**Who needs it and why**
- Emergency-service reconnaissance crews must look over rough ground before people go in, and take their equipment there.
- They need a four-wheeled unmanned ground vehicle with a load deck and a remotely aimed camera head.
- 20 vehicles a year.

**Work and range**
- Payload: 250 kg, spread over the deck.
- 16 km/h on level ground; 8 hours at walking pace on one charge.
- 51.2 V supply, to suit the crews' chargers.
- Fully loaded, climbs a 20° slope and stands on it without power.
- Turns on the spot without tearing up the ground.
- Wheel travel: 130 mm. Clearance under the hull, standing empty: 180 mm.

**Size and mass**
- Rides in a van: 1,700 mm long, 1,200 mm wide with wheels straight, 1,500 mm high at any camera angle.
- 215 kg without payload.
- No energy pack over 30 kg to lift.

**Seeing**
- Carries the crews' thermal camera (80 × 80 × 181 mm, 0.9 kg) and daylight camera (52 × 60 × 181 mm, 0.4 kg), with their lenses at least 1.0 m above ground.
- Aims all round, and from 15° below level to 80° above; 50°/s sideways, 30°/s up and down. Holds its aim without power.
- Also carries their driving camera, ground scanner and data radio.

**Safety and surroundings**
- Can be stopped by hand from front and rear. Releasing a stop must not start anything.
- Rain, dust and mud, −10 to 40 °C.

**Cost**
- 60,000 dollars a vehicle to build, without cameras and scanner.

**Maker**
- A small builder of special vehicles, with its own fabrication, machining and finishing, and regular suppliers of castings, mouldings, printed parts, gears, springs and electronics.

---

**1. What four wheels must do**

By the brief, vehicle and payload come to 465 kg. I size at 500 kg (4,905 N), since mass tends to grow, and allow 5% rolling drag.

- Climbing 20°: 4,905 × (0.342 + 0.05) = 1,920 N, or 117 N m at each 488 mm tyre.
- Standing there: 4,905 × 0.342 = 1,680 N.
- Bumps: about 2 g, which is what the springs give when fully compressed.

**2. Steer every wheel**

Skid steering is cheapest. On the spot, though, each tyre must be dragged against 981 N of grip (0.8 × 1,226 N): 981 × 405/619 × 0.244 = 157 N m, more than the climb, and it tears the ground. So all four wheels steer.

The kingpin leans 10° and meets the ground 431 mm from the centre line. It crosses the axle at 388 mm, so a spot turn needs atan(405/388) = 46° seen from above. The range of ±45° about the leaning pin gives 44°, so the tyres slip sideways by about 2°. Turning a standing tyre takes 981 × √(0.13²/8 + 0.037²) = 58 N m. A 38 N m gearmotor and a 20:40 spur pair give 72 N m after losses, 115 at peak. The gearmotor rides on the kingpin's carrier, so wheel travel does not steer the wheel.

**3. A motor at each wheel**

Motors in the hull would need shaft joints that run at 45° of lock plus the travel angle. I put a 1 kW motor, a 20:1 planetary set and a brake on each upright, and accept the unsprung mass.

- Speed: 4,200 rpm / 20 = 210 rpm, or 19.3 km/h.
- Torque: 48 N m continuous, 170 at peak.
- Holding: 4 × 6 N m × 20 / 0.244 m = 1,970 N.

The hub runs in two 30206 taper bearings. The wheel's middle plane lies at the outer bearing's outer face, so there is little overhang.

**4. Wishbones, with the dampers on top**

A beam axle at hub height, 244 mm, would have to rise 102 mm, pushing the hull's floor above 346 mm and load and cameras up with it. Wishbones leave the hull low. The drive motor reaches 132 mm inboard of the kingpin and sweeps the space between the arms, so horns on the upper arms push dampers that lie across the hull's top.

A welded fork is never exact. Each pivot bolt therefore clamps a steel sleeve and two shims, picked from five gauges, and the bushes keep their 0.2 mm end play.

**5. A narrow spine with the packs between the wheels**

The hull is 250 mm wide at the axles, which leaves room for long arms, and widens only between the wheels. A tube chassis with separate sealed boxes would need a seal and brackets for each. This hull is frame, enclosure and heat sink for the motor controllers.

One 5.4 kWh pack would weigh 48 kg. Two of 24 kg slide in from the sides as drawers and plug themselves in.

**6. The deck stands on the bumpers**

A deck bolted to the hull's top would bury hatches and dampers. Instead, a welded truss of 25.4 mm steel tube spans between the bumpers, held by eight clamps.

- Side rails, a quarter of the payload each, at 2 g: 133 N m between supports 1,104 mm apart, about 230 MPa across a screw hole. S355 yields at 355.
- Bumpers, with about 50 kg of deck and head added: 1.75 kN at each front corner × 190 mm = 333 N m on 6.5 cm³, or 51 MPa. Beside a weld 6063-T6 yields at roughly 65.

Inner rails, struts and posts have 2.4 mm walls; the other tubes have 1.6.

**7. A head that holds its aim**

A single mast would rise 620 mm from hull to tilt axis, through the deck. Two hoops, 234 mm apart, carry a steel plate instead. The cameras sit in two barrels on a yoke.

Spur or belt drives would need brakes. A single-start worm with a lead angle of 4.5° locks itself. A stepper gives 0.45 × 52 × 0.4 = 9 N m at the axis. The yoke's weight asks about 7.9, so a torsion spring takes most of it and leaves about 2.3. A slip ring keeps the pan cable from winding up.

**8. Power, stops and cables**

Each pack has its own fuse and isolator pole; a contactor feeds four two-channel controllers. Either stop button drops two relays, which cut all ten drives and close all eight brakes. Only a separate reset button rearms them.

Each corner has four plugged cables, hung in loops long enough for full lock at either end of travel.

**9. No tooling at 20 a year**

Eighty uprights a year do not repay casting patterns, nor do the covers repay moulds. The cost aim therefore settles on cut, bent, welded and machined pieces, with corners alike.

**Making**

- Hull, covers: 5052 sheet, laser-cut, with few bends; threads are tapped in the sheet. Powder-coated.
- Deck frame: S355 tube, sawn, bent to one radius and notched.
- Wishbones: S355 plate, welded; bush seats are reamed afterwards.
- Uprights, carriers: milled 7075. Both hub cups seat against one shoulder.
- Hubs, kingpins, rotor shafts: turned 42CrMo4.
- Steering gears: 16MnCr5, hobbed and case-hardened, with ground bores.
- Head: 6061, milled and turned; worm wheels in phosphor bronze.
- Pivot bushes: turned acetal, run dry.
- Bought: wheels, motors, reducers, brakes, bearings, seals, coil-overs, ball joints, packs, controllers, switchgear, computer, connectors.

**Assembly**

1. Weld and coat hull, bumpers, deck frame, arms and yoke.
2. Fit drawer guides, controllers, switchgear and wall sockets.
3. Build each corner on the bench: hub, reducer, motor, brake, kingpin, steering.
4. Hang arms and dampers, shim the pivots, add the corners.
5. Fit bumpers, packs, hatches and computer box.
6. Clamp on the deck frame, close the computer box, then add scanner, deck sheet and head.
7. Plug in the cables, zero the encoders, prove the stops, fit the wheels.

For service, once a corner's cables are unplugged, the pivot bolts draw out toward the vehicle's middle, clear of the bumpers. A pack comes out after twelve screws and a plunger. The computer comes out forward.

**Check against the brief**

The model that follows does not yet have the stronger brakes, with their caps and reducers, that the slope calls for below. They, the other changes named below, the costing and the buyer's answers hold up its release.

- 20 a year: met; no made piece needs a mould or die of its own.
- Payload 250 kg: side rails and bumpers bear a single 2 g bump, by the stresses above; fatigue at the bumpers' welds has to be worked out; hull, wishbones and rough-ground driving are to be tested.
- Speed: met, 19.3 km/h at the motors' rated speed; level drag asks 15 of 48 N m.
- Eight hours: missed at −10 °C, to be tested in mild weather. Drag at 5 km/h takes 245 N × 1.39 m/s / 0.75, about 450 W, and electronics about 180 W: 5.0 of 5.4 kWh. The stronger brakes will take some of the rest. At −10 °C the cells lose more than the 0.4 kWh to spare, so cold days need larger or heated packs, still to be sized.
- 51.2 V: met, by two 51.2 V packs in parallel. The buyer must say which plug the crews' chargers have.
- 20° slope: standing missed with the present brakes, climbing to be tested. On average it takes 117 of 170 N m climbing and 1,680 of 1,970 N standing, but the uphill wheels carry little weight and may slip before their brakes do. The downhill pair must be able to hold alone, so each brake needs 1,680 / 2 × 0.244 / 20 = 10.2 N m instead of 6, and each reducer must bear 205 N m, which costs some mass and current and a larger brake cap. Whether that cap still clears the wishbones in lock and travel, and how near such braking brings a loaded vehicle to tipping downhill, have to be worked out. Climbing on the downhill pair alone would take 1,920 / 2 × 0.244 = 234 N m a wheel, more than the 170 at hand, so the uphill pair must pull about 530 N. Whether it grips that well has to be worked out; if not, motors and reducers must grow. Continuous torque covers only about 6°, so a steep climb is a short-time duty; its length is to be tested.
- Spot turn: to be tested. At full lock the tyres still run about 2° askew. If that tears the ground, the lock must grow to 47° about the pin, just short of its stop.
- Wheel travel: met, 152 mm.
- Clearance: met, 203 mm under the empty hull. The ball joints hang to about 128 mm. Full payload lowers the hull by about 33 mm on average and more in front, where about half the upward travel remains.
- Size: met. 1,524 mm long, 1,066 wide; 1,317 high with cameras level, about 1,345 looking fully down.
- Mass: missed. The pieces add up to about 246 kg, mostly through corners and hull. Taking out 31 kg would need lighter wheels, drives and hull walls, at a higher price or less strength, so I must ask the buyer whether 246 kg and a little more will do.
- Pack: met, under 26 kg with its drawer.
- Cameras: met. Both fit, and their lenses stay above 1.0 m even when they look straight up under full payload; all round, −20° to 90°. The worms hold without power at rest; whether they creep on a shaking vehicle is to be tested. 60 and 40°/s are the drives' ratings, to be tested.
- Other sensors: met; each has its mount.
- Stops: met by the circuit; to be proved on each vehicle.
- Weather and temperature: to be tested.
- Cost: not costed; parts and hours must be priced against the 60,000 dollars before release. Identical corners, bought drives and tool-free processes serve it.

Trade-offs I accept: every bolted pivot needs fitted shims, which go in with little lead; hexagon couplings add some wheel backlash. The worm's thread still runs out in a thin sliver, which could break off into the mesh; its ends must be cut back.

I do not accept square cut edges on the deck, which can cut hands and load straps. Rim and slots are rounded to 1.4 mm on both faces before coating, for a little more work on each deck. 3 mm sheet takes hardly more, and that is still tight for a strap, so sleeves for the straps must come with each vehicle; the parts list lacks them yet.

design.py (build123d, millimetres) builds the pieces and their assembly, and ends with product, the parts list, where each made piece names the folder of its shop programs. Its other words: bodies: what moves as one, the first standing still; joins: how the copies of a body hold; joints: a tree, each at 0 in the pose drawn; stops: copies that meet at the end of a range; loops: pins that close a linkage; couples: gears, screws, belts and cables; rolls: how it runs on the floor; springs: their two ends; cables: drawn only; order: each copy with the way it comes from, and how far; show: about six seconds of the product at work; along: threaded on before the wire is fixed; carries: the load of its use; yearly: how many are made in a year; spec: the ratings, loads, sizes and flows of such a product; drives: what moves each axis; tools: tool points with their payload. Part 1 of 6:

FILE: design.py
"""Four-wheel-drive, four-wheel-steer carrier with a tube deck and a pan-tilt camera head. The front is toward -y."""

from math import acos, atan2, cos, degrees, hypot, pi, radians, sin, sqrt, tan

from build123d import *


# ---------------------------------------------------------------- stock and standards
T2, T3, T5, T6, T8, T10, T13 = 2.28, 3.04, 4.76, 6.35, 7.94, 9.53, 12.7  # sheet and plate gauges
GASKET = 1.5  # drawn as cut; its screws squeeze it by a fifth
PITCH = {3: 0.5, 4: 0.7, 5: 0.8, 6: 1.0, 8: 1.25, 10: 1.5}
CLEAR = {3: 3.4, 4: 4.5, 5: 5.5, 6: 6.6, 8: 9.0, 10: 10.5}
SUNK = 2.24  # ISO 10642 head, in diameters
DRILL_POINT = 0.3  # cone of a 118 degree drill, in diameters
PRESS = 0.04
B6002, B6005, B6805, B6900 = (15, 32, 9, 20.4), (25, 47, 12, 32), (25, 37, 7, 28.8), (10, 22, 6, 13.8)  # bore, outside, width, inner ring
B30205, B30206 = (25, 52, 16.25, 15, 13), (30, 62, 17.25, 16, 14)  # ISO 355: bore, outside, overall, cone, cup
CUP_SEAT, HUB_CUP_SEAT = B30205[1] - PRESS, B30206[1] - PRESS  # tight in aluminium
WASHER = (10.5, 20, 2)  # ISO 7089 for M10
CLIP_16, CLIP_25 = (15.2, 1, 1.1), (23.9, 1.2, 1.3)  # DIN 471: groove, ring, groove width
TILT_SEAT, WORM_SEAT = B6805[1] + 0.03, B6900[1] + 0.03  # thin rings are bonded, so that they keep their play

# ---------------------------------------------------------------- running gear
WHEELBASE, TRACK = 810, 936
TYRE_R, TYRE_W, TREAD_BLOCKS, TREAD_DEPTH = 244, 130, 26, 7  # 130/90-10
BEAD_R, FLANGE_R, RIM_W = 127, 142, 76  # 3.00 x 10 rim
STUD_CIRCLE, WHEEL_PILOT = 110, 58
AXLE_Y = WHEELBASE / 2
KINGPIN_X, KINGPIN_LEAN, STEER = 388, 10, 45  # the kingpin crosses the axle here
SWING = (-19.8, 30.9)  # of the upper wishbone: the wheel drops 50 and rises 102

# ---------------------------------------------------------------- hull
GROUND_CLEARANCE, SKID_T = 203, 6
HULL_X, HULL_Y, POD_X, POD_Y, WALL_H, WALL_BEND = 125, 626, 322, 127, 200, 6
LAND = 4  # floor and top stand out for the fillet welds
FLOOR_Z = GROUND_CLEARANCE + SKID_T
WALL_Z = FLOOR_Z + T5
MID_Z, HULL_TOP = WALL_Z + WALL_H / 2, WALL_Z + WALL_H + T6
INNER_BAY, OUTER_BAY = 230, 558  # hatch centres
HATCH, COVER = (184, 110), (240, 148)
HATCH_SCREWS = [(x, y) for x in (-106, -35, 35, 106) for y in (-64, 64)] + [(-106, 0), (106, 0)]
HATCHES = [-OUTER_BAY, -INNER_BAY, INNER_BAY, OUTER_BAY]
SKID_SCREWS = [(x, y) for x in (-100, 100) for y in (-590, -400, 400, 590)]
TRAY_L, TRAY_W, TRAY_H = 298, 232, 44
GUIDE_X, GUIDE_L, GUIDE_PITCH, GUIDE_SCREW_Y, GUIDE_PLAY, GUIDE_LEAD = 177, 286, 160, -11, 0.4, (40, 2)  # drawer guides, from the tray's side; lead-in: length, flare
GUIDE_FOOT, GUIDE_LIP, GUIDE_BACK = (22, 15), (2.6, 9), 6  # reach under the tray and height; reach over its edge and height
GUIDE_SCREWS = [(s * GUIDE_X + x, side * (TRAY_W / 2 + GUIDE_SCREW_Y)) for s in (1, -1) for side in (-1, 1) for x in (-GUIDE_PITCH / 2, GUIDE_PITCH / 2)]
DRAWER_FRAME, DRAWER_CORNER, DRAWER_MOUTH = (270, 210), 8, (238, 172)
DRAWER_SCREWS = [(y, z) for y in (-114, -38, 38, 114) for z in (-95, 95)] + [(y, z) for y in (-129, 129) for z in (-34, 34)]
DRAWER_X = POD_X + T6 + GASKET
TRAY_Z = WALL_Z + GUIDE_FOOT[1]
BATTERY = (292, TRAY_W - 2 * T3, 162)
BATTERY_SCREWS, BATTERY_SCREW_Z = (-250, -50), 26
PLUNGER_X, CATCH_X = 304, -190  # the plunger in the hull's top stops the screw on the pack when the drawer is half out
BATTERY_PLUG, PLUG_Z, PLUG_EARS, SOCKET_PLATE_W = (14, 56, 28), 126, (37, -45), 108  # blind-mate plug, over the tray
CONTACT_D, CONTACT_L, CONTACT_SLEEVE, CONTACTS = 8, 13, (11, 3, 12), [(0, 8), (0, -8)]  # the pack's pins; the socket's sleeves: outside, from, to; plus above minus
CONTROLLER, CONTROLLER_SCREWS = (104, 150, 30), [(y, z) for y in (-42, 42) for z in (-62, 62)]
POWER_PORT, SIGNAL_PORT = (20, 27, 23, 22, 27, 58, 10), (16, 19, 12, 15, 16, 48, 6.5)  # M23 and M12 connectors: wall thread, hexagon, coupling thread, its end, plug, its end, cable
PORT_Y, POWER_PORT_Z, SIGNAL_PORT_Z = 303, 17, 47  # a pair of each in every hull wall: the drive's below the middle, the steering's above
HEAD_PORT, TOP_GLANDS = (40, 138), [(8, 138), (72, 138), (97, 138), (-60, -138), (-85, -138)]  # the head's M23 socket; satellite antenna, camera, radio, two stop boxes
SEAL_M4, SEAL_M10 = (4.1, 7, 1), (10.2, 16, 1.5)  # bonded seals where a screw passes a hull wall: bore, outside, thickness
CONVERTER, CONVERTER_X, CONVERTER_EARS = (60, 76, 42), 38, 46
PANEL, PANEL_SCREWS = (156, 104, 10), [(x, y) for x in (-71, 71) for y in (-44, 44)]
CONTACTOR_X, FUSE_X, BUS_X, SWITCHGEAR_EARS = -45, (-11, 12), (34, 56), 44
SAFETY_BOARD, SAFETY_SCREWS, STANDOFF_H = (130, 84, 1.6), [(x, y) for x in (-60, 0, 60) for y in (-37, 37)], 10
SAFETY_Y, SAFETY_PLUG_H = 545, 10  # under the rear hatch
SAFETY_PLUGS = [(x, 24) for x in (-50, -25, -5, 15, 35, 52)] + [(-48, -24)]  # front stop, rear stop, 24 V in, contactor, brakes, computer, reset
SOCKET_X, SOCKET_D, SOCKET_SCREWS, VENT_Z, RESET_D = 55, 46, [(0, -31), (0, 31)], 70, 16  # isolator, charge socket, vent and reset button

# ---------------------------------------------------------------- suspension, in a corner's own frame: x outward, y = 0 on the axle
UPPER_PIVOT, LOWER_PIVOT, HORN, TOWER = (160, 372), (150, 228), (210, 452), (18, 485)
PIVOT_BOLT, SLEEVE_D, SLEEVE_BORE, BUSH_D, BUSH_L, BUSH_FLANGE, END_PLAY = 10, 16, 10.4, 20, 20, 2, 0.2
BUSH_BORE = SLEEVE_D + 0.2  # closes by 0.08 when the bush is pressed in
PIVOT_TUBE_D, PIVOT_TUBE_BORE, PIVOT_TUBE_L = 28, 19, 130
PIVOT_SHIM = (10.5, 26, 1.9)  # bore, outside, thickness
CARRIER_R = 48
INNER_SLEEVE_Y, OUTER_SLEEVE_Y = (y + BUSH_FLANGE + END_PLAY for y in (PIVOT_TUBE_L / 2, CARRIER_R))
LUG_Y, ARM_Y = INNER_SLEEVE_Y + PIVOT_SHIM[2], OUTER_SLEEVE_Y + PIVOT_SHIM[2]
BALL_Z, BALL_D, BALL_STUD = -94, 26, 14  # along the kingpin
STEM_L, STEM_DIP, ARM_BEND, BALL_SCREWS = 150, 6, 22, (46, 72)
EYE_D, EYE_W, SPRING_D, SPRING_WIRE, SPRING_START, SPRING_END = 28, 24, 58, 8.5, 35, 22
EYE_BORE, TOWER_Y = SLEEVE_D + 0.06, EYE_W / 2 + PIVOT_SHIM[2]
SEAT_T, HELPER_L = 5, 10  # spring seats; the helper spring with its coupling ring, closed
DAMPER_D, DAMPER_BORE, DAMPER_ROD, CYLINDER_END, PISTON_END = 32, 26, 12, 114, 108

# ---------------------------------------------------------------- wheel drive, along the axle from the kingpin
WHEEL_U = TRACK / 2 - KINGPIN_X
DISC_U, HUB_FLANGE_U, HUB_FLANGE_D, HUB_SEAL_D, HUB_HEX, HUB_END = 100, 90, 134, 42, 22, 2
UPRIGHT_BACK, UPRIGHT_FRONT, UPRIGHT_W, NOSE_END, NOSE_D, BOSS_BACK = -36, 30, 104, 88, 76, -8
HUB_SEAL, OUTER_CUP_U, HUB_SHOULDER = (HUB_SEAL_D, 65, 7), 77, (54, 12)  # the shoulder between the cups: bore, length
INNER_CUP_U = OUTER_CUP_U - 2 * B30206[4] - HUB_SHOULDER[1]
REDUCER_U, REDUCER_D, REDUCER_FLANGE, MOTOR_PILOT = 25, 90, 5, 70
CONE_STAND = B30206[2] - B30206[4]
MOTOR_U = UPRIGHT_BACK - REDUCER_FLANGE
MOTOR_SCREWS = [(x, y) for x in (-42, 42) for y in (-42, 42)]
MOTOR_D, STATOR_D, AIR_GAP_D, ROTOR_BORE, SHAFT_HEX = 102, 85, 52, 24, 10
HEX_PLAY = 0.16  # across the flats of hub and rotor shaft, in reducer and brake
STATOR_U, STATOR_L, ROTOR_U, ROTOR_L = -46, 35, -50, 27
FRONT_BEARING_U, MOTOR_WALL_U, MOTOR_END = -43, -31, -88
WAVE_WASHER, WAVE_ROOM = (25, 31.5, 0.4, 3), 1.5  # behind the rotor's front bearing: bore, outside, strip, waves; its fitted height
SHIELD_T, SHIELD_SPIGOT, REAR_BEARING_U = 4, 6, -91
BRAKE_U, BRAKE_D, BRAKE_L, BRAKE_CIRCLE = -93, 68, 22, 59
SHAFT_END, CAP_END, CAP_CIRCLE = -110, -132, 93.5
CAP_GLAND, SIGNAL_GLAND = (-32, 0), (-19, 29)  # M20 for the phases, M12 for brake and sensors
PORT_SLEEVE_L = 12
PHASE_D, PHASE_PORT_D, PHASE_PORTS, HALL_PORT = 3.6, 4.5, [(-37, -6), (-37.5, 0), (-37, 6)], (-20.5, 31.5)  # a 4 mm2 lead, and its way through the end shield
ENCODER_D, ENCODER_T, ENCODER_SCREWS, ENCODER_GAP, MAGNET = 38, 1.6, [(-14.5, 0), (14.5, 0)], 2.5, (6, 3)
ENCODER_PORT, ENCODER_PORT_D = (0, -12), 6
HOLDER_D, HOLDER_H, HOLDER_SPIGOT, HOLDER_SEAT = 10, 7, 6, (6.1, 3)  # the magnet's holder; its spigot and the magnet are bonded in seats of one size

# ---------------------------------------------------------------- steering, along the kingpin from the axle
PAD_Z, BOSS_Z, KINGPIN_FLANGE_D, KINGPIN_FLANGE_Z, KINGPIN_PILOT = 60, -68, 82, 68, 20
KINGPIN_SCREWS = [(x, y) for x in (-14, 14) for y in (-26, 26)]
KINGPIN_SEAL, KINGPIN_TOP, STOP_R, STOP_PIN, STOP_ANGLE = (35, 52, 7), 146, 34, 8, 47
STOP_PIN_HOLE = STOP_PIN - 0.02  # undersize dowel reamer
CARRIER_Z, CARRIER_TOP, LOWER_CONE_Z, CAVITY_Z = 69, 119, 77.75, 97
LOWER_CUP_TOP = LOWER_CONE_Z + B30205[2]
UPPER_CUP_Z, LID_TOP, LID_BOSS_TOP, LID_BOSS_D, LID_SPIGOT, STEER_CAP_TOP = 120, 126, 136, 62, 2, 168
STEER_MODULE, GEAR_TEETH, PINION_TEETH, GEAR_Z, GEAR_W, GEAR_HUB, BACKLASH = 2, 40, 20, 98, 18, 31, 0.1  # the hub is the 30205's abutment, inside its cage; the keyway runs out through it
GEAR_CENTRES = STEER_MODULE * (GEAR_TEETH + PINION_TEETH) / 2
GEAR_ROOM, PINION_ROOM, CARRIER_TAIL = 43.5, 23.5, 36
CARRIER_PIVOT, STOP_TRACK, TAIL_STEP, CUP_LIP_D, CAP_ROOM = (-42, 83), 6, 5, 44, 48
LID_SCREWS, CAP_SCREWS = [(0, -53), (0, 53), (-82, -27), (-82, 27)], [(0, -36), (0, 36)]
GEARMOTOR_D, GEARMOTOR_L, GEARMOTOR_PILOT, GEARMOTOR_SHAFT, GEARMOTOR_CIRCLE = 56, 116, 28, 14, 44
KEYWAY_R = 0.5  # corners that are quenched
GEAR_KEY, PINION_KEY = (8, 7, 25, 4, 3.3), (5, 5, 16, 3, 2.3)  # DIN 6885: width, height, length, depth in shaft and in hub

# ---------------------------------------------------------------- front box, shelf, bumpers
SHELF_Z = HULL_TOP + GASKET
SHELF_TOP = SHELF_Z + T5
BOX_X, BOX_Y, BOX = 62, -562, (162, 232, 192)
BOX_BEND, BOX_LID_H, BOX_LID_SCREWS = 4, 26, [(y, BOX[2] - 14) for y in (-85, -60, 60, 85)]
BOX_FEET, BOX_CABLES, BOX_CABLE_D = [(x, y) for x in (-50, 50) for y in (-92, 92)], (-12, 0), 36
SEAL_CIRCLE, SEAL_HOLES, COAX_D = 22, (5, 4, 6, 6, 5, 5, 6, 3), 3  # cables from the hull into the box, round the satellite antenna's
BOX_GEAR_SCREWS = [(y, z) for y in (-70, 70) for z in (40, 130)]
BOX_RETURN, BOX_FRONT_SCREWS, EARTH_SCREWS, BOX_LID_BOW = 26, [(-101, z) for z in (30, 90, 150)], [(37, 33), (49, 33)], 24
HANDLE_SPAN, HANDLE_Z, HANDLE_BOW = 120, 158, 30
CLINCH_HOLE = 6.4  # for self-clinching nuts M5
SCANNER_X, SCANNER_W, SCANNER_NOSE, SCANNER_R, SCANNER_BACK = -84, 96, (-734, 16), 28, -545
SCANNER_FEET, SHELF_GLAND = [(-142, -655), (-142, -565), (-60, -535)], (-70, -515)
TUBE_D, TUBE_WALL, TUBE_BEND, NOTCH_LAND = 25.4, 1.6, 76, 5
HEAVY_WALL = 2.4  # of inner rails, struts and posts, which carry the payload
CLAMP_H, CLAMP_W, CLAMP_RING, CLAMP_LUG, CLAMP_SPLIT, CLAMP_SCREW_Y = 21.5, 50, 17, 7.5, 0.5, 20
CLAMP_X, STRAP_X, STRAP_SCREW_Y = (254, 394), 172, -655
END_Y, LOW_Z = 700, SHELF_TOP - CLAMP_H
BUMPER_L, BUMPER_W, BUMPER_H, BUMPER_WALL, BUMPER_R, BUMPER_Y = 1006, 76.2, 38.1, 3, 18, 724
BUMPER_Z = LOW_Z - CLAMP_H - T6 - BUMPER_H / 2
PAD_L, PAD_X = 206, sum(CLAMP_X) / 2
PAD_EDGES = (-24.5, 28)  # from the clamped tube; the inner edge keeps clear of the steered tyre
CHIN_D, CHIN_WALL, CHIN_L, CHIN = 38.1, 3, 430, (660, 246)
STAY_BOLTS = [(585, MID_Z - 55), (585, MID_Z + 55)]

# ---------------------------------------------------------------- deck
RAIL_X, INNER_X, RAIL_Z, INNER_RAIL_L = 500, 264, 640, 1428
CROSS_Y = (-465, -170, 70, END_Y)
POST_Y = (-500, -200, 169, 440)  # the front two stand under the payload
LEG_Y, KNEE_X, STRUT_X, LOWER_RAIL_Z = 552, 472, 202, 492
STRUT_LEAN = degrees(atan2(INNER_X - STRUT_X, RAIL_Z - LOW_Z))
LOWER_RAIL_X = INNER_X - (RAIL_Z - LOWER_RAIL_Z) * tan(radians(STRUT_LEAN))
HOOP_Y, HOOP_Z, GUSSET = (169, 403), 878, (56, 66)
DECK_Z, DECK_X, DECK_Y = RAIL_Z + TUBE_D / 2, 511, 711
DECK_NOTCH, DECK_WELL, DECK_MOUTH, DECK_TONGUE = (-205, -20, -440), (292, 92, 484), 248, 125
DECK_SLOTS = [(240, -100, 58, 100), (296, -275, 62, 70)]  # x, y, width, length
DECK_SCREWS = [(RAIL_X, y) for y in (-522, -10, 245, 522)] + [(x, s * y) for s in (-1, 1) for x, y in ((306, END_Y), (478, 678))]
DECK_PILOT = 3.8
DECK_EDGE = 1.4  # radius on both faces of rim and slots, for hands and straps
STOP_X, STOP_Y, STOP_Z, STOP_BOX, STOP_SCREWS = -330, -657, 572, (96, 66, 96), [(0, -28), (0, 28)]
PLATE_Z = HOOP_Z + TUBE_D / 2
PLATE_TOP = PLATE_Z + T5
CAMERA_Y, CAMERA, CAMERA_SCREWS = 26, (72, 112, 130), [(x, y) for x in (-24, 24) for y in (-34, 40)]
HOOD_W, HOOD_H, HOOD_FRONT, HOOD_BACK, HOOD_BEND = 112, 68, -88, 96, 3
RADIO_Y, RADIO, RADIO_SCREWS = 285, (120, 130, 70), [(x, y) for x in (-48, 48) for y in (-52, 52)]
WHIP, GNSS, PLATE_X = (-130, 472), (240, 426), 102  # both antennas stand outside all that the head sweeps, the satellite antenna under open sky

# ---------------------------------------------------------------- head; heights from the floor, x and y from the pan axis
PAN_Y, TILT_Z = 172, 1044
POST_D, POST_TOP_Z, POST_BORE, POST_ROOM, POST_SCREWS = 62, 932, 16, 30, [(x, y) for x in (-10, 10) for y in (-22, 22)]
POST_PORT_Z, POST_FLAT_X, POST_FLAT_H = 914, -29.5, 20  # seat of an M12 x 1.5 gland
SLIP_RING = (15.9, 26, 22, 1.5)  # body, its length, flange, its thickness
NECK_D, NECK_Z, NECK_SCREWS, PAN_BEARING_Z, PAN_SPACER = 68, 933, [(x, y) for x in (-21, 21) for y in (-21, 21)], 938, 15
PAN_SEAL, TILT_SEAL, SEAL_CASE_T, SEAL_CASE_PRESS = (30, 40, 4), (35, 52, 4.5), 0.8, 0.15  # a lip seal in the neck, and a face seal on each tilt spacer
CASE, CASE_Z, CASE_WALL, CASE_R, CASE_POCKET_R, CASE_PLATE = (184, 174, 100), 981, (9, 5), 5, 10, 6
CASE_SCREWS, RING_DEPTH = [(x, y) for x in (-87.5, 87.5) for y in (-68, 68)], 1.5
CASE_EARTH, CASE_VENT = (-10, 1025), (-58, 16)  # a screw in the front
WORM_MODULE, WORM_D, WHEEL_TEETH, WORM_WHEEL_W, WORM_WHEEL_HUB = 1.25, 16, 52, 10, (38, 10)  # greased
LEAD_ANGLE = degrees(atan2(WORM_MODULE, WORM_D))
WORM_WHEEL_R = WORM_MODULE * WHEEL_TEETH / 2 / cos(radians(LEAD_ANGLE))
WORM_CENTRES = WORM_D / 2 + WORM_WHEEL_R
WORM_Z, WORM_LEAD, WORM_L, WORM_PLAY = TILT_Z - WORM_CENTRES, pi * WORM_MODULE, 22, 0.04  # worm and wheel each leave that play
BRACKET_IN, BRACKET_OUT, BRACKET_W, BRACKET_FOOT, BRACKET_SCREWS, WORM_SHOULDER = 26, 33, 42, 8, [(-17, 0), (17, 0)], 25
BRACKET_SHIM, BRACKET_HOLE = 0.76, 5  # the tilt mesh is set by the shim, the pan mesh by sliding the bracket on its screws
BRACKET_NOTCH = (14, 4)  # the wheel passes the cheeks here: width, depth
STEPPER, STEPPER_PILOT, STEPPER_SHAFT, STEPPER_HOLES = (42, 48), 22, 5, [(x, y) for x in (-15.5, 15.5) for y in (-15.5, 15.5)]  # NEMA 17
TILT_WHEEL_X, TILT_SHAFT, TILT_BORE, TILT_PORT_X, TILT_PORT_D, FLAT_DEPTH = 55, (-114, 120), 14, -24, 10, 1
BALANCE_WIRE, BALANCE_R, BALANCE_TURN, BALANCE_PITCH, BALANCE_BEND, BALANCE_HOOK_R = 4, 17, 2400, 4.4, 6, 25  # the spring that balances the yoke, wound through so many degrees
BALANCE_LEG, BALANCE_RISE, BALANCE_PRELOAD = 56, 20, 25  # its fixed leg: length and slope; its twist with the cameras level
TILT, TILT_OVERRUN, TILT_STOP_R, TILT_STOP_SHANK, TILT_TRACK = (-20, 90), 2, 31, 12, (6.6, 6.5)  # range; the stop screw's track in the case: width, depth
RING_ENCODER, RING_SCREWS = (40, 6.5, 31), [(-7, 30), (7, 30)]
DRIVER_AT, DRIVER, DRIVER_SCREWS = (-28, 60), (84, 36, 22), [(-34, 0), (34, 0)]
ARM_X, ARM_W, NEAR_ARM_T, FAR_ARM_T, FAR_ARM_DROP, ARM_POCKET = 97, 88, 23, 48, 36, (121, 52, 160, 56)
ARM_COVER_SCREWS, ARM_PORT_Z, CABLE_PORT = [(y, z) for y in (-35, 35) for z in (-28, 26, 80, 134)], 124, 12
BIG, SMALL, BARREL_WALL, BARREL_L, BARREL_CAP = (28, -64, 187, 172), (-122, -80, 148, 105), 3, 186, 5  # x, front y, height over the tilt axis, diameter
BIG_WINDOW, SMALL_WINDOW, BIG_RISE = 84, 58, 11
BARREL_LIP, BARREL_SEAT, CAP_SPIGOT, CLOCK_Z, ROD_SHORT = 2.2, 9, 8, 4.5, 0.4  # a screw from below clocks each back cap
BIG_RODS, SMALL_RODS, ROD_D, ROD_THREAD = [(74 * cos(radians(a)), 74 * sin(radians(a))) for a in (20, 135, 260)], [(0, -41), (0, 41)], 8, 12.5
CORE_SCREWS = [(-18, 0), (18, 0)]
BRIDGE_H, BRIDGE_L, TILT_CAP_D = 44, 80, 62


# ---------------------------------------------------------------- sketching and drilling aids
def chamfered(points):
    """Corners of a polygon; a third number breaks that corner by so much."""
    out = []
    for before, here, after in zip([points[-1], *points], points, [*points[1:], points[0]]):
        if len(here) == 2:
            out.append(tuple(here))
            continue
        for other in (before, after):
            share = here[2] / hypot(other[0] - here[0], other[1] - here[1])
            out.append((here[0] + (other[0] - here[0]) * share, here[1] + (other[1] - here[1]) * share))
    return out


def half_section(points):
    """The face that is revolved about z, from (radius, z) corners."""
    return Face(Wire.make_polygon([(r, 0, z) for r, z in chamfered(points)]))


def ring_section(bore, outside, z0, z1, edge=0.3):
    return [(bore / 2, z0, edge), (outside / 2, z0, edge), (outside / 2, z1, edge), (bore / 2, z1, edge)]


def outline(points, plane=Plane.XY):
    """A flat face; a third number rounds that corner."""
    face = Face(Wire.make_polygon([p[:2] for p in points]))
    face = face if face.normal_at().Z > 0 else -face
    for x, y, radius in (p for p in points if len(p) == 3):
        face = face.fillet_2d(radius, [face.vertices().sort_by_distance((x, y, 0))[0]])
    return plane.from_local_coords(face)


def bent_strip(corners, thickness, radius, plane):
    """The edge of a bent sheet, from the sharp corners of its middle line."""
    with BuildSketch(plane) as edge:
        with BuildLine():
            middle = FilletPolyline(*corners, radius=radius + thickness / 2)
            offset(middle, thickness / 2, kind=Kind.INTERSECTION, side=Side.BOTH)
        make_face()
        for end, inner in ((corners[0], corners[1]), (corners[-1], corners[-2])):
            with Locations(Location(end, degrees(atan2(end[1] - inner[1], end[0] - inner[0])))):
                Rectangle(thickness, 1.2 * thickness, align=(Align.MIN, Align.CENTER), mode=Mode.SUBTRACT)
    return edge.sketch


def around(circle, count, start=0):
    return [(circle / 2 * cos(radians(start + 360 * k / count)), circle / 2 * sin(radians(start + 360 * k / count))) for k in range(count)]


def shifted(points, x=0, y=0):
    return [(a + x, b + y) for a, b in points]


def underside(points):
    return [(x, -y) for x, y in points]


def level(z, up=1):
    """A plane at that height that faces up or down; facing down, its y is reversed."""
    return Plane((0, 0, z), (1, 0, 0), (0, 0, up))


def facing(origin, way, x_dir=None):
    return Plane(origin, x_dir or ((0, 1, 0) if abs(way[0]) > 0.9 else (1, 0, 0)), way)


def sink(plane, points, section):
    cutter = Solid.revolve(half_section(section), 360, Axis.Z)
    add([cutter.moved(plane.location * Pos(x, y)) for x, y in points], mode=Mode.SUBTRACT)


def holes(plane, points, d, depth):
    """Plain holes into the face that the plane lies on; a through thread is one at its major diameter."""
    sink(plane, points, [(0, 0), (d / 2, 0), (d / 2, -depth), (0, -depth)])


def drilled(plane, points, d, depth):
    sink(plane, points, [(0, 0), (d / 2, 0), (d / 2, -depth), (0, -depth - DRILL_POINT * d)])


def tapped(plane, points, m, depth):
    """Blind threads, drilled two pitches deeper."""
    core, bottom = round(m - PITCH[m] + 0.01, 1), depth + 2 * PITCH[m]
    sink(plane, points, [(0, 0), (m / 2, 0), (m / 2, -depth), (core / 2, -depth), (core / 2, -bottom), (0, -bottom - DRILL_POINT * core)])


def countersunk(plane, points, m, depth):
    head, hole = SUNK * m / 2, CLEAR[m] / 2
    sink(plane, points, [(0, 0), (head, 0), (hole, hole - head), (hole, -depth), (0, -depth)])


def tube(path, d=TUBE_D, wall=TUBE_WALL):
    with BuildSketch(Plane(path @ 0, z_dir=path % 0)) as section:
        Circle(d / 2)
        Circle(d / 2 - wall, mode=Mode.SUBTRACT)
    sweep(section.sketch, path)


def tube_path(corners):
    with BuildLine() as path:
        FilletPolyline(*corners, radius=TUBE_BEND) if len(corners) > 2 else Line(*corners)
    return path.wire()


def short_of(corners):
    """A notched tube ends before the axis that it meets, so that its ears keep a land."""
    first, last = (Vector(a) + (Vector(b) - Vector(a)).normalized() * NOTCH_LAND for a, b in (corners[:2], corners[:-3:-1]))
    return [tuple(first), *corners[1:-1], tuple(last)]


def notches(axes):
    for at, way in axes:
        add(Solid.make_cylinder(TUBE_D / 2, 4 * TUBE_D, Plane(Vector(at) - Vector(way) * 2 * TUBE_D, z_dir=way)), mode=Mode.SUBTRACT)


def gear_face(module, teeth, backlash, helix=0):
    """20 degree involute teeth, one of them centred on +x."""
    pitch_r = module * teeth / 2 / cos(radians(helix))
    base_r, tip_r, root_r = pitch_r * cos(radians(20)), pitch_r + module, pitch_r - 1.25 * module
    involute = lambda r: tan(acos(base_r / r)) - acos(base_r / r)
    half = lambda r: pi / 2 / teeth - backlash / 2 / pitch_r + involute(pitch_r) - involute(max(r, base_r))
    at = lambda r, a: (r * cos(a), r * sin(a))
    start_r, edges = max(base_r, root_r), []
    radii = (start_r, (start_r + tip_r) / 2, tip_r)
    for k in range(teeth):
        a, b = 2 * pi * k / teeth, 2 * pi * (k + 1) / teeth
        for side in (-1, 1):
            edges.append(Edge.make_three_point_arc(*(at(r, a + side * half(r)) for r in radii)))
            if start_r > root_r:
                edges.append(Edge.make_line(at(root_r, a + side * half(root_r)), at(start_r, a + side * half(start_r))))
        edges.append(Edge.make_three_point_arc(at(tip_r, a - half(tip_r)), at(tip_r, a), at(tip_r, a + half(tip_r))))
        edges.append(Edge.make_three_point_arc(at(root_r, a + half(root_r)), at(root_r, (a + b) / 2), at(root_r, b - half(root_r))))
    face = Face(Wire(edges))
    return face if face.normal_at().Z > 0 else -face


def block(x, y, z, radius=0, mode=Mode.ADD):
    """A block between pairs of coordinates, its upright edges rounded."""
    corners = [(x[0], y[0]), (x[1], y[0]), (x[1], y[1]), (x[0], y[1])]
    extrude(outline([(*c, radius) if radius else c for c in corners], level(z[0])), z[1] - z[0], mode=mode)


def rod(start, way, d, length, mode=Mode.ADD):
    add(Solid.make_cylinder(d / 2, length, Plane(start, z_dir=way)), mode=mode)


def hexagon(flats, z0, z1, mode=Mode.ADD):
    extrude(outline(around(flats / cos(pi / 6), 6), level(z0)), z1 - z0, mode=mode)


def both(size):
    return -size / 2, size / 2


X, Y, Z = (1, 0, 0), (0, 1, 0), (0, 0, 1)
MX, MY, MZ = (-1, 0, 0), (0, -1, 0), (0, 0, -1)

# ---------------------------------------------------------------- the linkage of one corner
KINGPIN = Pos(KINGPIN_X, 0, TYRE_R) * Rot(0, -KINGPIN_LEAN, 0)
AXLE = Pos(KINGPIN_X, 0, TYRE_R) * Rot(0, 90, 0)  # own z outward, own x down


def in_corner(x, z):
    point = (KINGPIN * Pos(x, 0, z)).position
    return point.X, point.Z


def swung(point, pivot, angle):
    x, z, a = point[0] - pivot[0], point[1] - pivot[1], radians(angle)
    return pivot[0] + x * cos(a) - z * sin(a), pivot[1] + x * sin(a) + z * cos(a)


def apart(a, b):
    return hypot(a[0] - b[0], a[1] - b[1])


def bearing_to(a, b):
    return degrees(atan2(b[1] - a[1], b[0] - a[0]))


OUTER_PIVOT, BALL = in_corner(*CARRIER_PIVOT), in_corner(0, BALL_Z)
STEM = Pos(BALL[0], 0, BALL[1]) * Rot(0, -STEM_DIP, 0)
DAMPER_L = apart(TOWER, HORN)
DAMPER_OPEN, DAMPER_SHUT = (apart(TOWER, swung(HORN, UPPER_PIVOT, a)) for a in SWING)
DAMPER = Pos(TOWER[0], 0, TOWER[1]) * Rot(0, 90 - bearing_to(TOWER, HORN), 0)


# ================================================================ hull: welded 5052, open only at hatches and drawers
def hull_plan(land):
    x, y, px, py = HULL_X + land, HULL_Y + T5 + land, POD_X, POD_Y + land
    half = [(x, -y, 4), (x, -py, 6), (px, -py), (px, py), (x, py, 6), (x, y, 4)]
    return half + [(-p[0], -p[1], *p[2:]) for p in half]


def make_hull_floor():
    with BuildPart() as floor:
        extrude(outline(hull_plan(LAND)), T5)
        holes(level(T5), SKID_SCREWS, 4, T5)
        holes(level(T5), GUIDE_SCREWS, CLEAR[5], T5)  # their screws are set in thread sealant
        holes(level(T5), [(x, -INNER_BAY + y) for x in (-CONVERTER_X, CONVERTER_X) for y in (-CONVERTER_EARS, CONVERTER_EARS)], 4, T5)
        holes(level(T5), shifted(PANEL_SCREWS, y=INNER_BAY), 4, T5)
        holes(level(T5), shifted(SAFETY_SCREWS, y=SAFETY_Y), 3, T5)
    return floor.part


def make_hull_top():
    with BuildPart() as top:
        extrude(outline(hull_plan(LAND)), T6)
        for y in HATCHES:
            block(both(HATCH[0]), (y - HATCH[1] / 2, y + HATCH[1] / 2), (0, T6), 8, Mode.SUBTRACT)
            holes(level(T6), shifted(HATCH_SCREWS, y=y), 5, T6)
        holes(level(T6), TOP_GLANDS + [(-PLUNGER_X, 0), (PLUNGER_X, 0)], 12, T6)  # M12 x 1.5 glands and plungers
        holes(level(T6), [HEAD_PORT], POWER_PORT[0], T6)  # pitch 1.5
    return top.part


WALL_LINE = [(HULL_X - T5 / 2, HULL_Y), (HULL_X - T5 / 2, POD_Y - T5 / 2), (POD_X, POD_Y - T5 / 2)]


def make_hull_wall():
    """Side of the spine and of a battery pod. Its holes are symmetric in height, so that it serves all four corners."""
    with BuildPart() as wall:
        extrude(bent_strip(WALL_LINE, T5, WALL_BEND, Plane.XY), WALL_H / 2, both=True)
        side = facing((HULL_X, 0, 0), X)
        holes(side, shifted(CONTROLLER_SCREWS, INNER_BAY), CLEAR[4], T5)
        holes(side, shifted(STAY_BOLTS, y=-MID_Z), CLEAR[10], T5)
        for port, z in ((POWER_PORT, POWER_PORT_Z), (SIGNAL_PORT, SIGNAL_PORT_Z)):  # pitch 1.5
            holes(side, [(PORT_Y, -z), (PORT_Y, z)], port[0], T5)
    return wall.part


def make_hull_nose():
    with BuildPart() as nose:
        block(both(2 * HULL_X), both(WALL_H), (0, T5))
    return nose.part


def make_hull_tail():
    with BuildPart() as tail:
        block(both(2 * HULL_X), both(WALL_H), (0, T5))
        for x in (-SOCKET_X, SOCKET_X):  # isolator and charge socket
            holes(level(T5), [(x, 0)], SOCKET_D + 1, T5)
            holes(level(T5), shifted(SOCKET_SCREWS, x), 4, T5)
        holes(level(T5), [(0, VENT_Z)], 12, T5)  # M12 x 1.5 vent
        holes(level(T5), [(0, 0)], RESET_D, T5)  # pitch 1
    return tail.part


def make_bulkhead():
    """Stands behind a pair of pivot lugs"""
    x, z = HULL_X - T5, WALL_H / 2
    with BuildPart() as bulkhead:
        extrude(outline(chamfered([(-x, -z, 8), (x, -z, 8), (x, z, 8), (-x, z, 8)])), T5)
        block(both(2 * x - 44), both(WALL_H - 50), (0, T5), 25, Mode.SUBTRACT)
    return bulkhead.part


SOCKET_Z = TRAY_Z + PLUG_Z
SOCKET_PLATE_HOLES = [(s * y, SOCKET_Z - MID_Z) for s in (1, -1) for y in PLUG_EARS]


def make_socket_plate():
    """Stands between the batteries, with a socket on each face"""
    with BuildPart() as plate:
        block(both(SOCKET_PLATE_W), both(WALL_H), (0, T5))
        holes(level(T5), SOCKET_PLATE_HOLES, 4, T5)
    return plate.part


def make_pivot_lug():
    """Carries one end of both wishbone pivots"""
    (lx, lz), (ux, uz) = LOWER_PIVOT, UPPER_PIVOT
    low, high, waist = WALL_Z, WALL_Z + WALL_H, HULL_X + 20
    with BuildPart() as lug:
        extrude(outline([(HULL_X, low), (lx + 17, low, 14), (lx + 17, lz + 12, 14), (waist, lz + 42, 20), (waist, uz - 48, 20), (ux + 17, uz - 12, 14), (ux + 17, uz + 12, 14), (HULL_X + 12, high, 8), (HULL_X, high)]), T10)
        holes(level(T10), [LOWER_PIVOT, UPPER_PIVOT], CLEAR[PIVOT_BOLT], T10)
    return lug.part


def make_damper_tower():
    """One cheek for the inner eyes of an axle's two dampers"""
    x, z = TOWER[0], TOWER[1] - HULL_TOP
    half = [(100, 0), (100, 5), (x + 19, 16, 12), (x + 15, z + 15, 14)]
    with BuildPart() as tower:
        extrude(outline(half + [(-p[0], *p[1:]) for p in half[::-1]]), T10)
        holes(level(T10), [(-x, z), (x, z)], CLEAR[PIVOT_BOLT], T10)
    return tower.part


def drawer_plate(thickness, screw_hole, mouth):
    block(both(DRAWER_FRAME[0]), both(DRAWER_FRAME[1]), (0, thickness), DRAWER_CORNER)
    holes(level(thickness), DRAWER_SCREWS, screw_hole, thickness)
    if mouth:
        block(both(DRAWER_MOUTH[0]), both(DRAWER_MOUTH[1]), (0, thickness), 3, Mode.SUBTRACT)


def make_drawer_frame():
    with BuildPart() as frame:
        drawer_plate(T6, 5, True)
    return frame.part


def make_drawer_gasket():
    with BuildPart() as gasket:
        drawer_plate(GASKET, CLEAR[5], True)
    return gasket.part


def make_drawer_front():
    with BuildPart() as front:
        drawer_plate(T3, CLEAR[5], False)
        holes(level(T3), [(y, 0) for y in both(HANDLE_SPAN)], CLINCH_HOLE, T3)
    return front.part


def channel(width, height, thickness):
    """Middle line of a U that stands on its back."""
    half = (width - thickness) / 2
    return [(-half, height), (-half, thickness / 2), (half, thickness / 2), (half, height)]


TRAY_LINE = channel(TRAY_W, TRAY_H, T3)
TRAY_SIDES = [facing((0, s * TRAY_W / 2, BATTERY_SCREW_Z), (0, s, 0)) for s in (-1, 1)]


def make_drawer_tray():
    """Welded to the drawer front at x = 0"""
    with BuildPart() as tray:
        extrude(bent_strip(TRAY_LINE, T3, BOX_BEND, Plane.YZ), TRAY_L, dir=MX)
        for side in TRAY_SIDES:
            countersunk(side, [(x, 0) for x in BATTERY_SCREWS], 4, T3)
    return tray.part


GUIDE_TOP = GUIDE_FOOT[1] + TRAY_H + GUIDE_PLAY + GUIDE_LIP[1]


def guide_track():
    """What the tray's side runs in; it flares at both ends, and on past them."""
    (lead, flare), end, low, high = GUIDE_LEAD, GUIDE_L / 2, GUIDE_FOOT[1], GUIDE_TOP - GUIDE_LIP[1]
    half = [(end - lead, low), (end, low - flare), (end + 20, low - flare), (end + 20, high + flare), (end, high + flare), (end - lead, high)]
    return outline(half + [(-x, z) for x, z in half[::-1]], facing((0, GUIDE_PLAY, 0), MY))


def make_drawer_guide():
    """Acetal channel: it carries a battery tray, leads it to the socket and holds its edge down. Own y = 0 is the tray's side"""
    end, lead = GUIDE_L / 2, GUIDE_LEAD[0]
    with BuildPart() as guide:
        extrude(outline([(lead - end, -GUIDE_FOOT[0]), (end - lead, -GUIDE_FOOT[0]), (end, GUIDE_BACK - 1.5), (end, GUIDE_BACK), (-end, GUIDE_BACK), (-end, GUIDE_BACK - 1.5)]), GUIDE_TOP)
        extrude(guide_track(), 2 * GUIDE_FOOT[0], dir=MY, mode=Mode.SUBTRACT)
        block(both(GUIDE_L), (-GUIDE_FOOT[0], -GUIDE_LIP[0]), (GUIDE_FOOT[1], GUIDE_TOP), mode=Mode.SUBTRACT)
        holes(level(GUIDE_FOOT[1]), [(x, GUIDE_SCREW_Y) for x in both(GUIDE_PITCH)], 5, GUIDE_FOOT[1])
    return guide.part


def make_skid_plate():
    """Its countersinks are on top here and face the ground when fitted"""
    with BuildPart() as skid:
        extrude(outline(hull_plan(0)), SKID_T)
        countersunk(level(SKID_T), SKID_SCREWS, 4, SKID_T)
        countersunk(level(SKID_T), GUIDE_SCREWS, 5, SKID_T)
    return skid.part


def make_hatch_cover():
    with BuildPart() as cover:
        block(both(COVER[0]), both(COVER[1]), (0, T3), 10)
        holes(level(T3), HATCH_SCREWS, CLEAR[5], T3)
    return cover.part


def make_hatch_gasket():
    with BuildPart() as gasket:
        block(both(COVER[0]), both(COVER[1]), (0, GASKET), 10)
        block(both(HATCH[0]), both(HATCH[1]), (0, GASKET), 8, Mode.SUBTRACT)
        holes(level(GASKET), HATCH_SCREWS, CLEAR[5], GASKET)
    return gasket.part


def make_power_panel():
    """Insulates contactor, fuses and bus bars from the floor"""
    with BuildPart() as panel:
        block(both(PANEL[0]), both(PANEL[1]), (0, PANEL[2]), 6)
        holes(level(PANEL[2]), PANEL_SCREWS, CLEAR[4], PANEL[2])
        holes(level(PANEL[2]), [(x, y) for x in (CONTACTOR_X, *FUSE_X, *BUS_X) for y in (-SWITCHGEAR_EARS, SWITCHGEAR_EARS)], 4, PANEL[2])
    return panel.part


def make_safety_board():
    """Two-channel stop relay with reset; it feeds contactor and brakes"""
    with BuildPart() as board:
        block(both(SAFETY_BOARD[0]), both(SAFETY_BOARD[1]), (0, SAFETY_BOARD[2]))
        holes(level(SAFETY_BOARD[2]), SAFETY_SCREWS, 3.2, SAFETY_BOARD[2])
    return board.part


def make_encoder_board():
    """Reads a magnet in the end of a kingpin or rotor shaft"""
    with BuildPart() as board:
        rod((0, 0, 0), Z, ENCODER_D, ENCODER_T)
        holes(level(ENCODER_T), ENCODER_SCREWS, 3.2, ENCODER_T)
        holes(level(ENCODER_T), [ENCODER_PORT], ENCODER_PORT_D, ENCODER_T)
    return board.part


# ================================================================ front shelf and computer box
def make_shelf():
    """Closes the front hatch and carries box and scanner."""
    left, right, front, back = SCANNER_FEET[0][0] - 10, STRAP_X + 10, BOX_Y - BOX[1] / 2, -OUTER_BAY + COVER[1] / 2
    box_left, box_right, box_back = BOX_X - BOX[0] / 2, BOX_X + BOX[0] / 2, BOX_Y + BOX[1] / 2
    with BuildPart() as shelf:
        extrude(outline([(left, front, 8), (right - 26, front, 4), (right - 26, front + 10, 3), (right, front + 10, 6), (right, front + 50, 8), (box_right, front + 90, 20), (box_right, box_back, 6), (box_left, box_back, 6), (box_left, back, 6), (left, back, 8)]), T5)
        countersunk(level(T5), shifted(HATCH_SCREWS, y=-OUTER_BAY), 5, T5)
        holes(level(T5), shifted(BOX_FEET, BOX_X, BOX_Y) + SCANNER_FEET + [(STRAP_X, STRAP_SCREW_Y)], 4, T5)
        holes(level(T5), shifted([BOX_CABLES], BOX_X, BOX_Y), BOX_CABLE_D, T5)
        holes(level(T5), [SHELF_GLAND], 12, T5)  # M12 x 1.5 gland
    return shelf.part


BOX_LINE, BOX_LID_LINE = [(-BOX[1] / 2, T3 / 2)] + channel(BOX[1], BOX[2], T3)[2:], channel(BOX[0] + 2 * T2, BOX_LID_H, T2)
BOX_FRONT_W = BOX[0] - 2 * T3 - 0.2
BOX_FRONT_LINE, BOX_FRONT = shifted(channel(BOX_FRONT_W, BOX_RETURN, T3), y=-BOX[1] / 2), facing((0, -BOX[1] / 2, 0), MY)


def make_box_body():
    """Floor and back."""
    with BuildPart() as body:
        extrude(bent_strip(BOX_LINE, T3, BOX_BEND, Plane.YZ), BOX[0] / 2 - T3, both=True)
        holes(level(T3), BOX_FEET, CLEAR[4], T3)
        holes(level(T3), [BOX_CABLES], BOX_CABLE_D, T3)
    return body.part


def make_box_front():
    """Screwed between the sides; with it off, computer and switch come out forward under the deck."""
    with BuildPart() as front:
        extrude(bent_strip(BOX_FRONT_LINE, T3, BOX_BEND, level(T3)), BOX[2] - T3, dir=Z)
        holes(BOX_FRONT, [(x, HANDLE_Z) for x in both(HANDLE_SPAN)], CLINCH_HOLE, T3)
        holes(BOX_FRONT, EARTH_SCREWS, 3, T3)
        holes(facing((BOX_FRONT_W / 2, 0, 0), X), BOX_FRONT_SCREWS, 4, BOX_FRONT_W)
    return front.part


def make_box_side():
    half, height = BOX[1] / 2, BOX[2] - HOOD_BEND
    with BuildPart() as side:
        extrude(outline([(-half, 0), (half, 0, BOX_BEND + T3), (half, height), (-half, height)]), T3)
        holes(level(T3), BOX_LID_SCREWS, 3, T3)
        holes(level(T3), BOX_GEAR_SCREWS + BOX_FRONT_SCREWS, CLEAR[4], T3)
    return side.part


def make_box_lid():
    """Lies on its back here."""
    with BuildPart() as lid:
        extrude(bent_strip(BOX_LID_LINE, T2, HOOD_BEND, Plane.XZ), BOX[1] / 2 + 4, both=True)
        with BuildSketch():  # the bowed lip over the handle
            with BuildLine():
                lip = SagittaArc((BOX[0] / 2 - 2 * HOOD_BEND, -BOX[1] / 2 - 4), (2 * HOOD_BEND - BOX[0] / 2, -BOX[1] / 2 - 4), BOX_LID_BOW)
                Line(lip @ 1, lip @ 0)
            make_face()
        extrude(amount=T2, dir=Z)
        holes(facing((BOX[0] / 2 + T2, 0, 0), X), [(y, BOX[2] + T2 - z) for y, z in BOX_LID_SCREWS], CLEAR[3], BOX[0] + 2 * T2)
    return lid.part


def make_shelf_strap():
    """Hangs the shelf's overhanging corner on the lower deck tube."""
    with BuildPart() as strap:
        block(both(18), (-END_Y - CLAMP_W / 2 - 3, STRAP_SCREW_Y + 10), (0, T5), 6)
        holes(level(T5), [(0, y - END_Y) for y in (-CLAMP_SCREW_Y, CLAMP_SCREW_Y)], CLEAR[5], T5)
        holes(level(T5), [(0, STRAP_SCREW_Y)], CLEAR[4], T5)
    return strap.part


# ================================================================ bumpers
def bumper_section(inset=0):
    y, z = BUMPER_W / 2 - inset, BUMPER_H / 2 - inset
    return [(a, b, BUMPER_R - inset) for a, b in ((-y, -z), (y, -z), (y, z), (-y, z))]


def make_bumper():
    with BuildPart() as bumper:
        extrude(outline(bumper_section(), Plane.YZ), BUMPER_L / 2, both=True)
        extrude(outline(bumper_section(BUMPER_WALL), Plane.YZ), BUMPER_L / 2, both=True, mode=Mode.SUBTRACT)
    return bumper.part


def make_chin_tube():
    with BuildPart() as chin:
        tube(tube_path([(-CHIN_L / 2, 0, 0), (CHIN_L / 2, 0, 0)]), CHIN_D, CHIN_WALL)
    return chin.part

def make_bumper_stay():
    """Own x is the distance from the vehicle's middle, own y the height"""
    back, top, cheek = STAY_BOLTS[0][0] - 28, STAY_BOLTS[1][1] + 22, BUMPER_H / 2
    with BuildPart() as stay:
        extrude(outline([(back, CHIN[1] - 10, 12), (CHIN[0] - 30, CHIN[1] - 28, 30), (CHIN[0] + 28, CHIN[1] - 28, 26), (CHIN[0] + 28, CHIN[1] + 20, 30), (BUMPER_Y - 10, BUMPER_Z - cheek - 10, 4), (BUMPER_Y - 10, BUMPER_Z + cheek - 4), (BUMPER_Y - 30, BUMPER_Z + cheek + 6, 8), (CHIN[0] - 20, top, 20), (back, top, 12)]), T10)
        extrude(outline([(BUMPER_Y + y, BUMPER_Z + z, r) for y, z, r in bumper_section()]), T10, mode=Mode.SUBTRACT)
        holes(level(T10), [CHIN], CHIN_D + 0.2, T10)
        holes(level(T10), STAY_BOLTS, CLEAR[10], T10)
    return stay.part


def make_bumper_pad():
    with BuildPart() as pad:
        block(both(PAD_L), PAD_EDGES, (0, T6), 10)
        holes(level(T6), [(x - PAD_X, y) for x in CLAMP_X for y in (-CLAMP_SCREW_Y, CLAMP_SCREW_Y)], 5, T6)
    return pad.part


def clamp_seat():
    holes(level(T13 / 2), [(0, 0)], TUBE_D, T13)
    holes(facing((0, CLAMP_H, 0), Y), [(-CLAMP_SCREW_Y, 0), (CLAMP_SCREW_Y, 0)], CLEAR[5], 2 * CLAMP_H)


def make_clamp_base():
    with BuildPart() as base:
        block(both(CLAMP_W), (-CLAMP_H, -CLAMP_SPLIT), both(T13), 1)
        clamp_seat()
    return base.part


def make_clamp_cap():
    with BuildPart() as cap:
        rod((0, 0, -T13 / 2), Z, 2 * CLAMP_RING, T13)
        block(both(CLAMP_W), (-CLAMP_H, CLAMP_SPLIT), both(T13), mode=Mode.SUBTRACT)
        block(both(CLAMP_W), (CLAMP_SPLIT, CLAMP_LUG), both(T13), 1)
        clamp_seat()
    return cap.part


# ================================================================ deck frame: notched steel tube. Each entry: corners of the centre line, and the axes that notch it
LEANING = (sin(radians(STRUT_LEAN)), 0, cos(radians(STRUT_LEAN)))
SIDE_RAIL = [(INNER_X, -END_Y, 0), (RAIL_X, -END_Y, 0), (RAIL_X, END_Y, 0), (INNER_X, END_Y, 0)]
END_BOW = [(-RAIL_X, END_Y - LEG_Y, RAIL_Z - LOW_Z), (-KNEE_X, 0, 0), (KNEE_X, 0, 0), (RAIL_X, END_Y - LEG_Y, RAIL_Z - LOW_Z)]
HOOP = [(-INNER_X, 0, 0), (-INNER_X, 0, HOOP_Z - RAIL_Z), (INNER_X, 0, HOOP_Z - RAIL_Z), (INNER_X, 0, 0)]
CROSS = [(-INNER_X, 0, 0), (INNER_X, 0, 0)]
LOWER_RAIL = [(0, -END_Y, 0), (0, END_Y, 0)]
STRUT = [(0, 0, 0), (0, 0, -(RAIL_Z - LOW_Z) / LEANING[2])]
POST = [(0, 0, 0), (0, 0, -(RAIL_Z - LOWER_RAIL_Z) / LEANING[2])]
ACROSS = (LEANING[2], 0, LEANING[0])  # the vehicle's x as a leaning strut sees it
TUBES = {
    "side_rail": (SIDE_RAIL, [(SIDE_RAIL[0], Y), (SIDE_RAIL[-1], Y)]),
    "end_bow": (END_BOW, [(END_BOW[0], Y), (END_BOW[-1], Y)]),
    "hoop": (HOOP, [(HOOP[0], Y), (HOOP[-1], Y)]),
    "cross_tube": (CROSS, [(CROSS[0], Y), (CROSS[1], Y)]),
    "lower_rail": (LOWER_RAIL, [(LOWER_RAIL[0], Z), (LOWER_RAIL[1], Z)]),
    "strut": (STRUT, [(STRUT[0], Y), (STRUT[0], ACROSS), (STRUT[1], ACROSS)]),
    "post": (POST, [(POST[0], Y), (POST[1], Y)]),
}


def notched_tube(name, wall=TUBE_WALL):
    corners, axes = TUBES[name]
    tube(tube_path(short_of(corners)), wall=wall)
    notches(axes)


def make_side_rail():
    with BuildPart() as rail:
        notched_tube("side_rail")
        holes(level(TUBE_D / 2), DECK_SCREWS, DECK_PILOT, 2 * TUBE_WALL)
    return rail.part


def make_right_side_rail():
    """The same bent tube as the left one, drilled to the other hand."""
    with BuildPart() as rail:
        add(make_side_rail())
        mirror(about=Plane.XZ, mode=Mode.REPLACE)
    return rail.part


def make_end_bow():
    with BuildPart() as bow:
        notched_tube("end_bow")
    return bow.part


def make_hoop():
    with BuildPart() as hoop:
        notched_tube("hoop")
    return hoop.part


def make_cross_tube():
    with BuildPart() as cross:
        notched_tube("cross_tube")
    return cross.part


def make_lower_rail():
    with BuildPart() as rail:
        notched_tube("lower_rail")
    return rail.part


def make_strut():
    with BuildPart() as strut:
        notched_tube("strut", HEAVY_WALL)
    return strut.part


def make_post():
    with BuildPart() as post:
        notched_tube("post", HEAVY_WALL)
    return post.part


def make_inner_rail():
    with BuildPart() as rail:
        tube(tube_path([(0, y, 0) for y in both(INNER_RAIL_L)]), wall=HEAVY_WALL)
    return rail.part


def make_gusset():
    with BuildPart() as gusset:
        extrude(outline([(0, 5), (5, 0), (GUSSET[0], 0), (GUSSET[0], 5), (5, GUSSET[1]), (0, GUSSET[1])]), T5 / 2, both=True)
    return gusset.part


def make_head_plate():
    """Lies across both hoops, with a tongue for the driving camera and a wing for each antenna."""
    tongue, wide, front, (near, far), land = CAMERA[0] / 2 + 8, PLATE_X, CAMERA_Y - CAMERA[1] / 2, (HOOP_Y[1] - 18, HOOP_Y[1] + 18), 22
    gnss_wing = [(wide, near, 10), (GNSS[0] - 60, near, 20), (GNSS[0] + land, GNSS[1] - land, 14), (GNSS[0] + land, GNSS[1] + land, 14), (GNSS[0] - land, GNSS[1] + land, 14), (GNSS[0] - 60, far, 20)]
    whip_wing = [(WHIP[0] + 40, far, 14), (WHIP[0] + 16, WHIP[1] + 16, 10), (WHIP[0] - 16, WHIP[1] + 16, 10), (WHIP[0] - 46, far, 10), (WHIP[0] - 46, near, 10), (-wide, near, 10)]
    with BuildPart() as plate:
        extrude(outline([(-tongue, front, 6), (tongue, front, 6), (tongue, HOOD_BACK + 8, 6), (wide, HOOD_BACK + 28, 10), *gnss_wing, *whip_wing, (-wide, HOOD_BACK + 28, 10), (-tongue, HOOD_BACK + 8, 6)]), T5)
        holes(level(T5), shifted(POST_SCREWS, y=PAN_Y), CLEAR[6], T5)
        holes(level(T5), shifted(CAMERA_SCREWS, y=CAMERA_Y) + shifted(RADIO_SCREWS, y=RADIO_Y), CLEAR[4], T5)
        holes(level(T5), [WHIP, GNSS], 12, T5)  # M12 x 1.5 antenna studs
    return plate.part


def make_stop_bracket():
    """Hangs under the deck rail; own origin at the middle of the stop box."""
    rail = (-END_Y - STOP_Y, RAIL_Z - STOP_Z)
    with BuildPart() as bracket:
        extrude(outline([(-22, -44, 6), (30, -44, 6), (30, 44, 6), (rail[0] + 20, rail[1] - 4, 2), (rail[0] - 16, rail[1] - 4, 2), (rail[0] - 16, rail[1] - 18, 4), (-22, 38, 6)]), T5)
        holes(level(T5), [rail], TUBE_D, T5)
        holes(level(T5), STOP_SCREWS, CLEAR[5], T5)
    return bracket.part
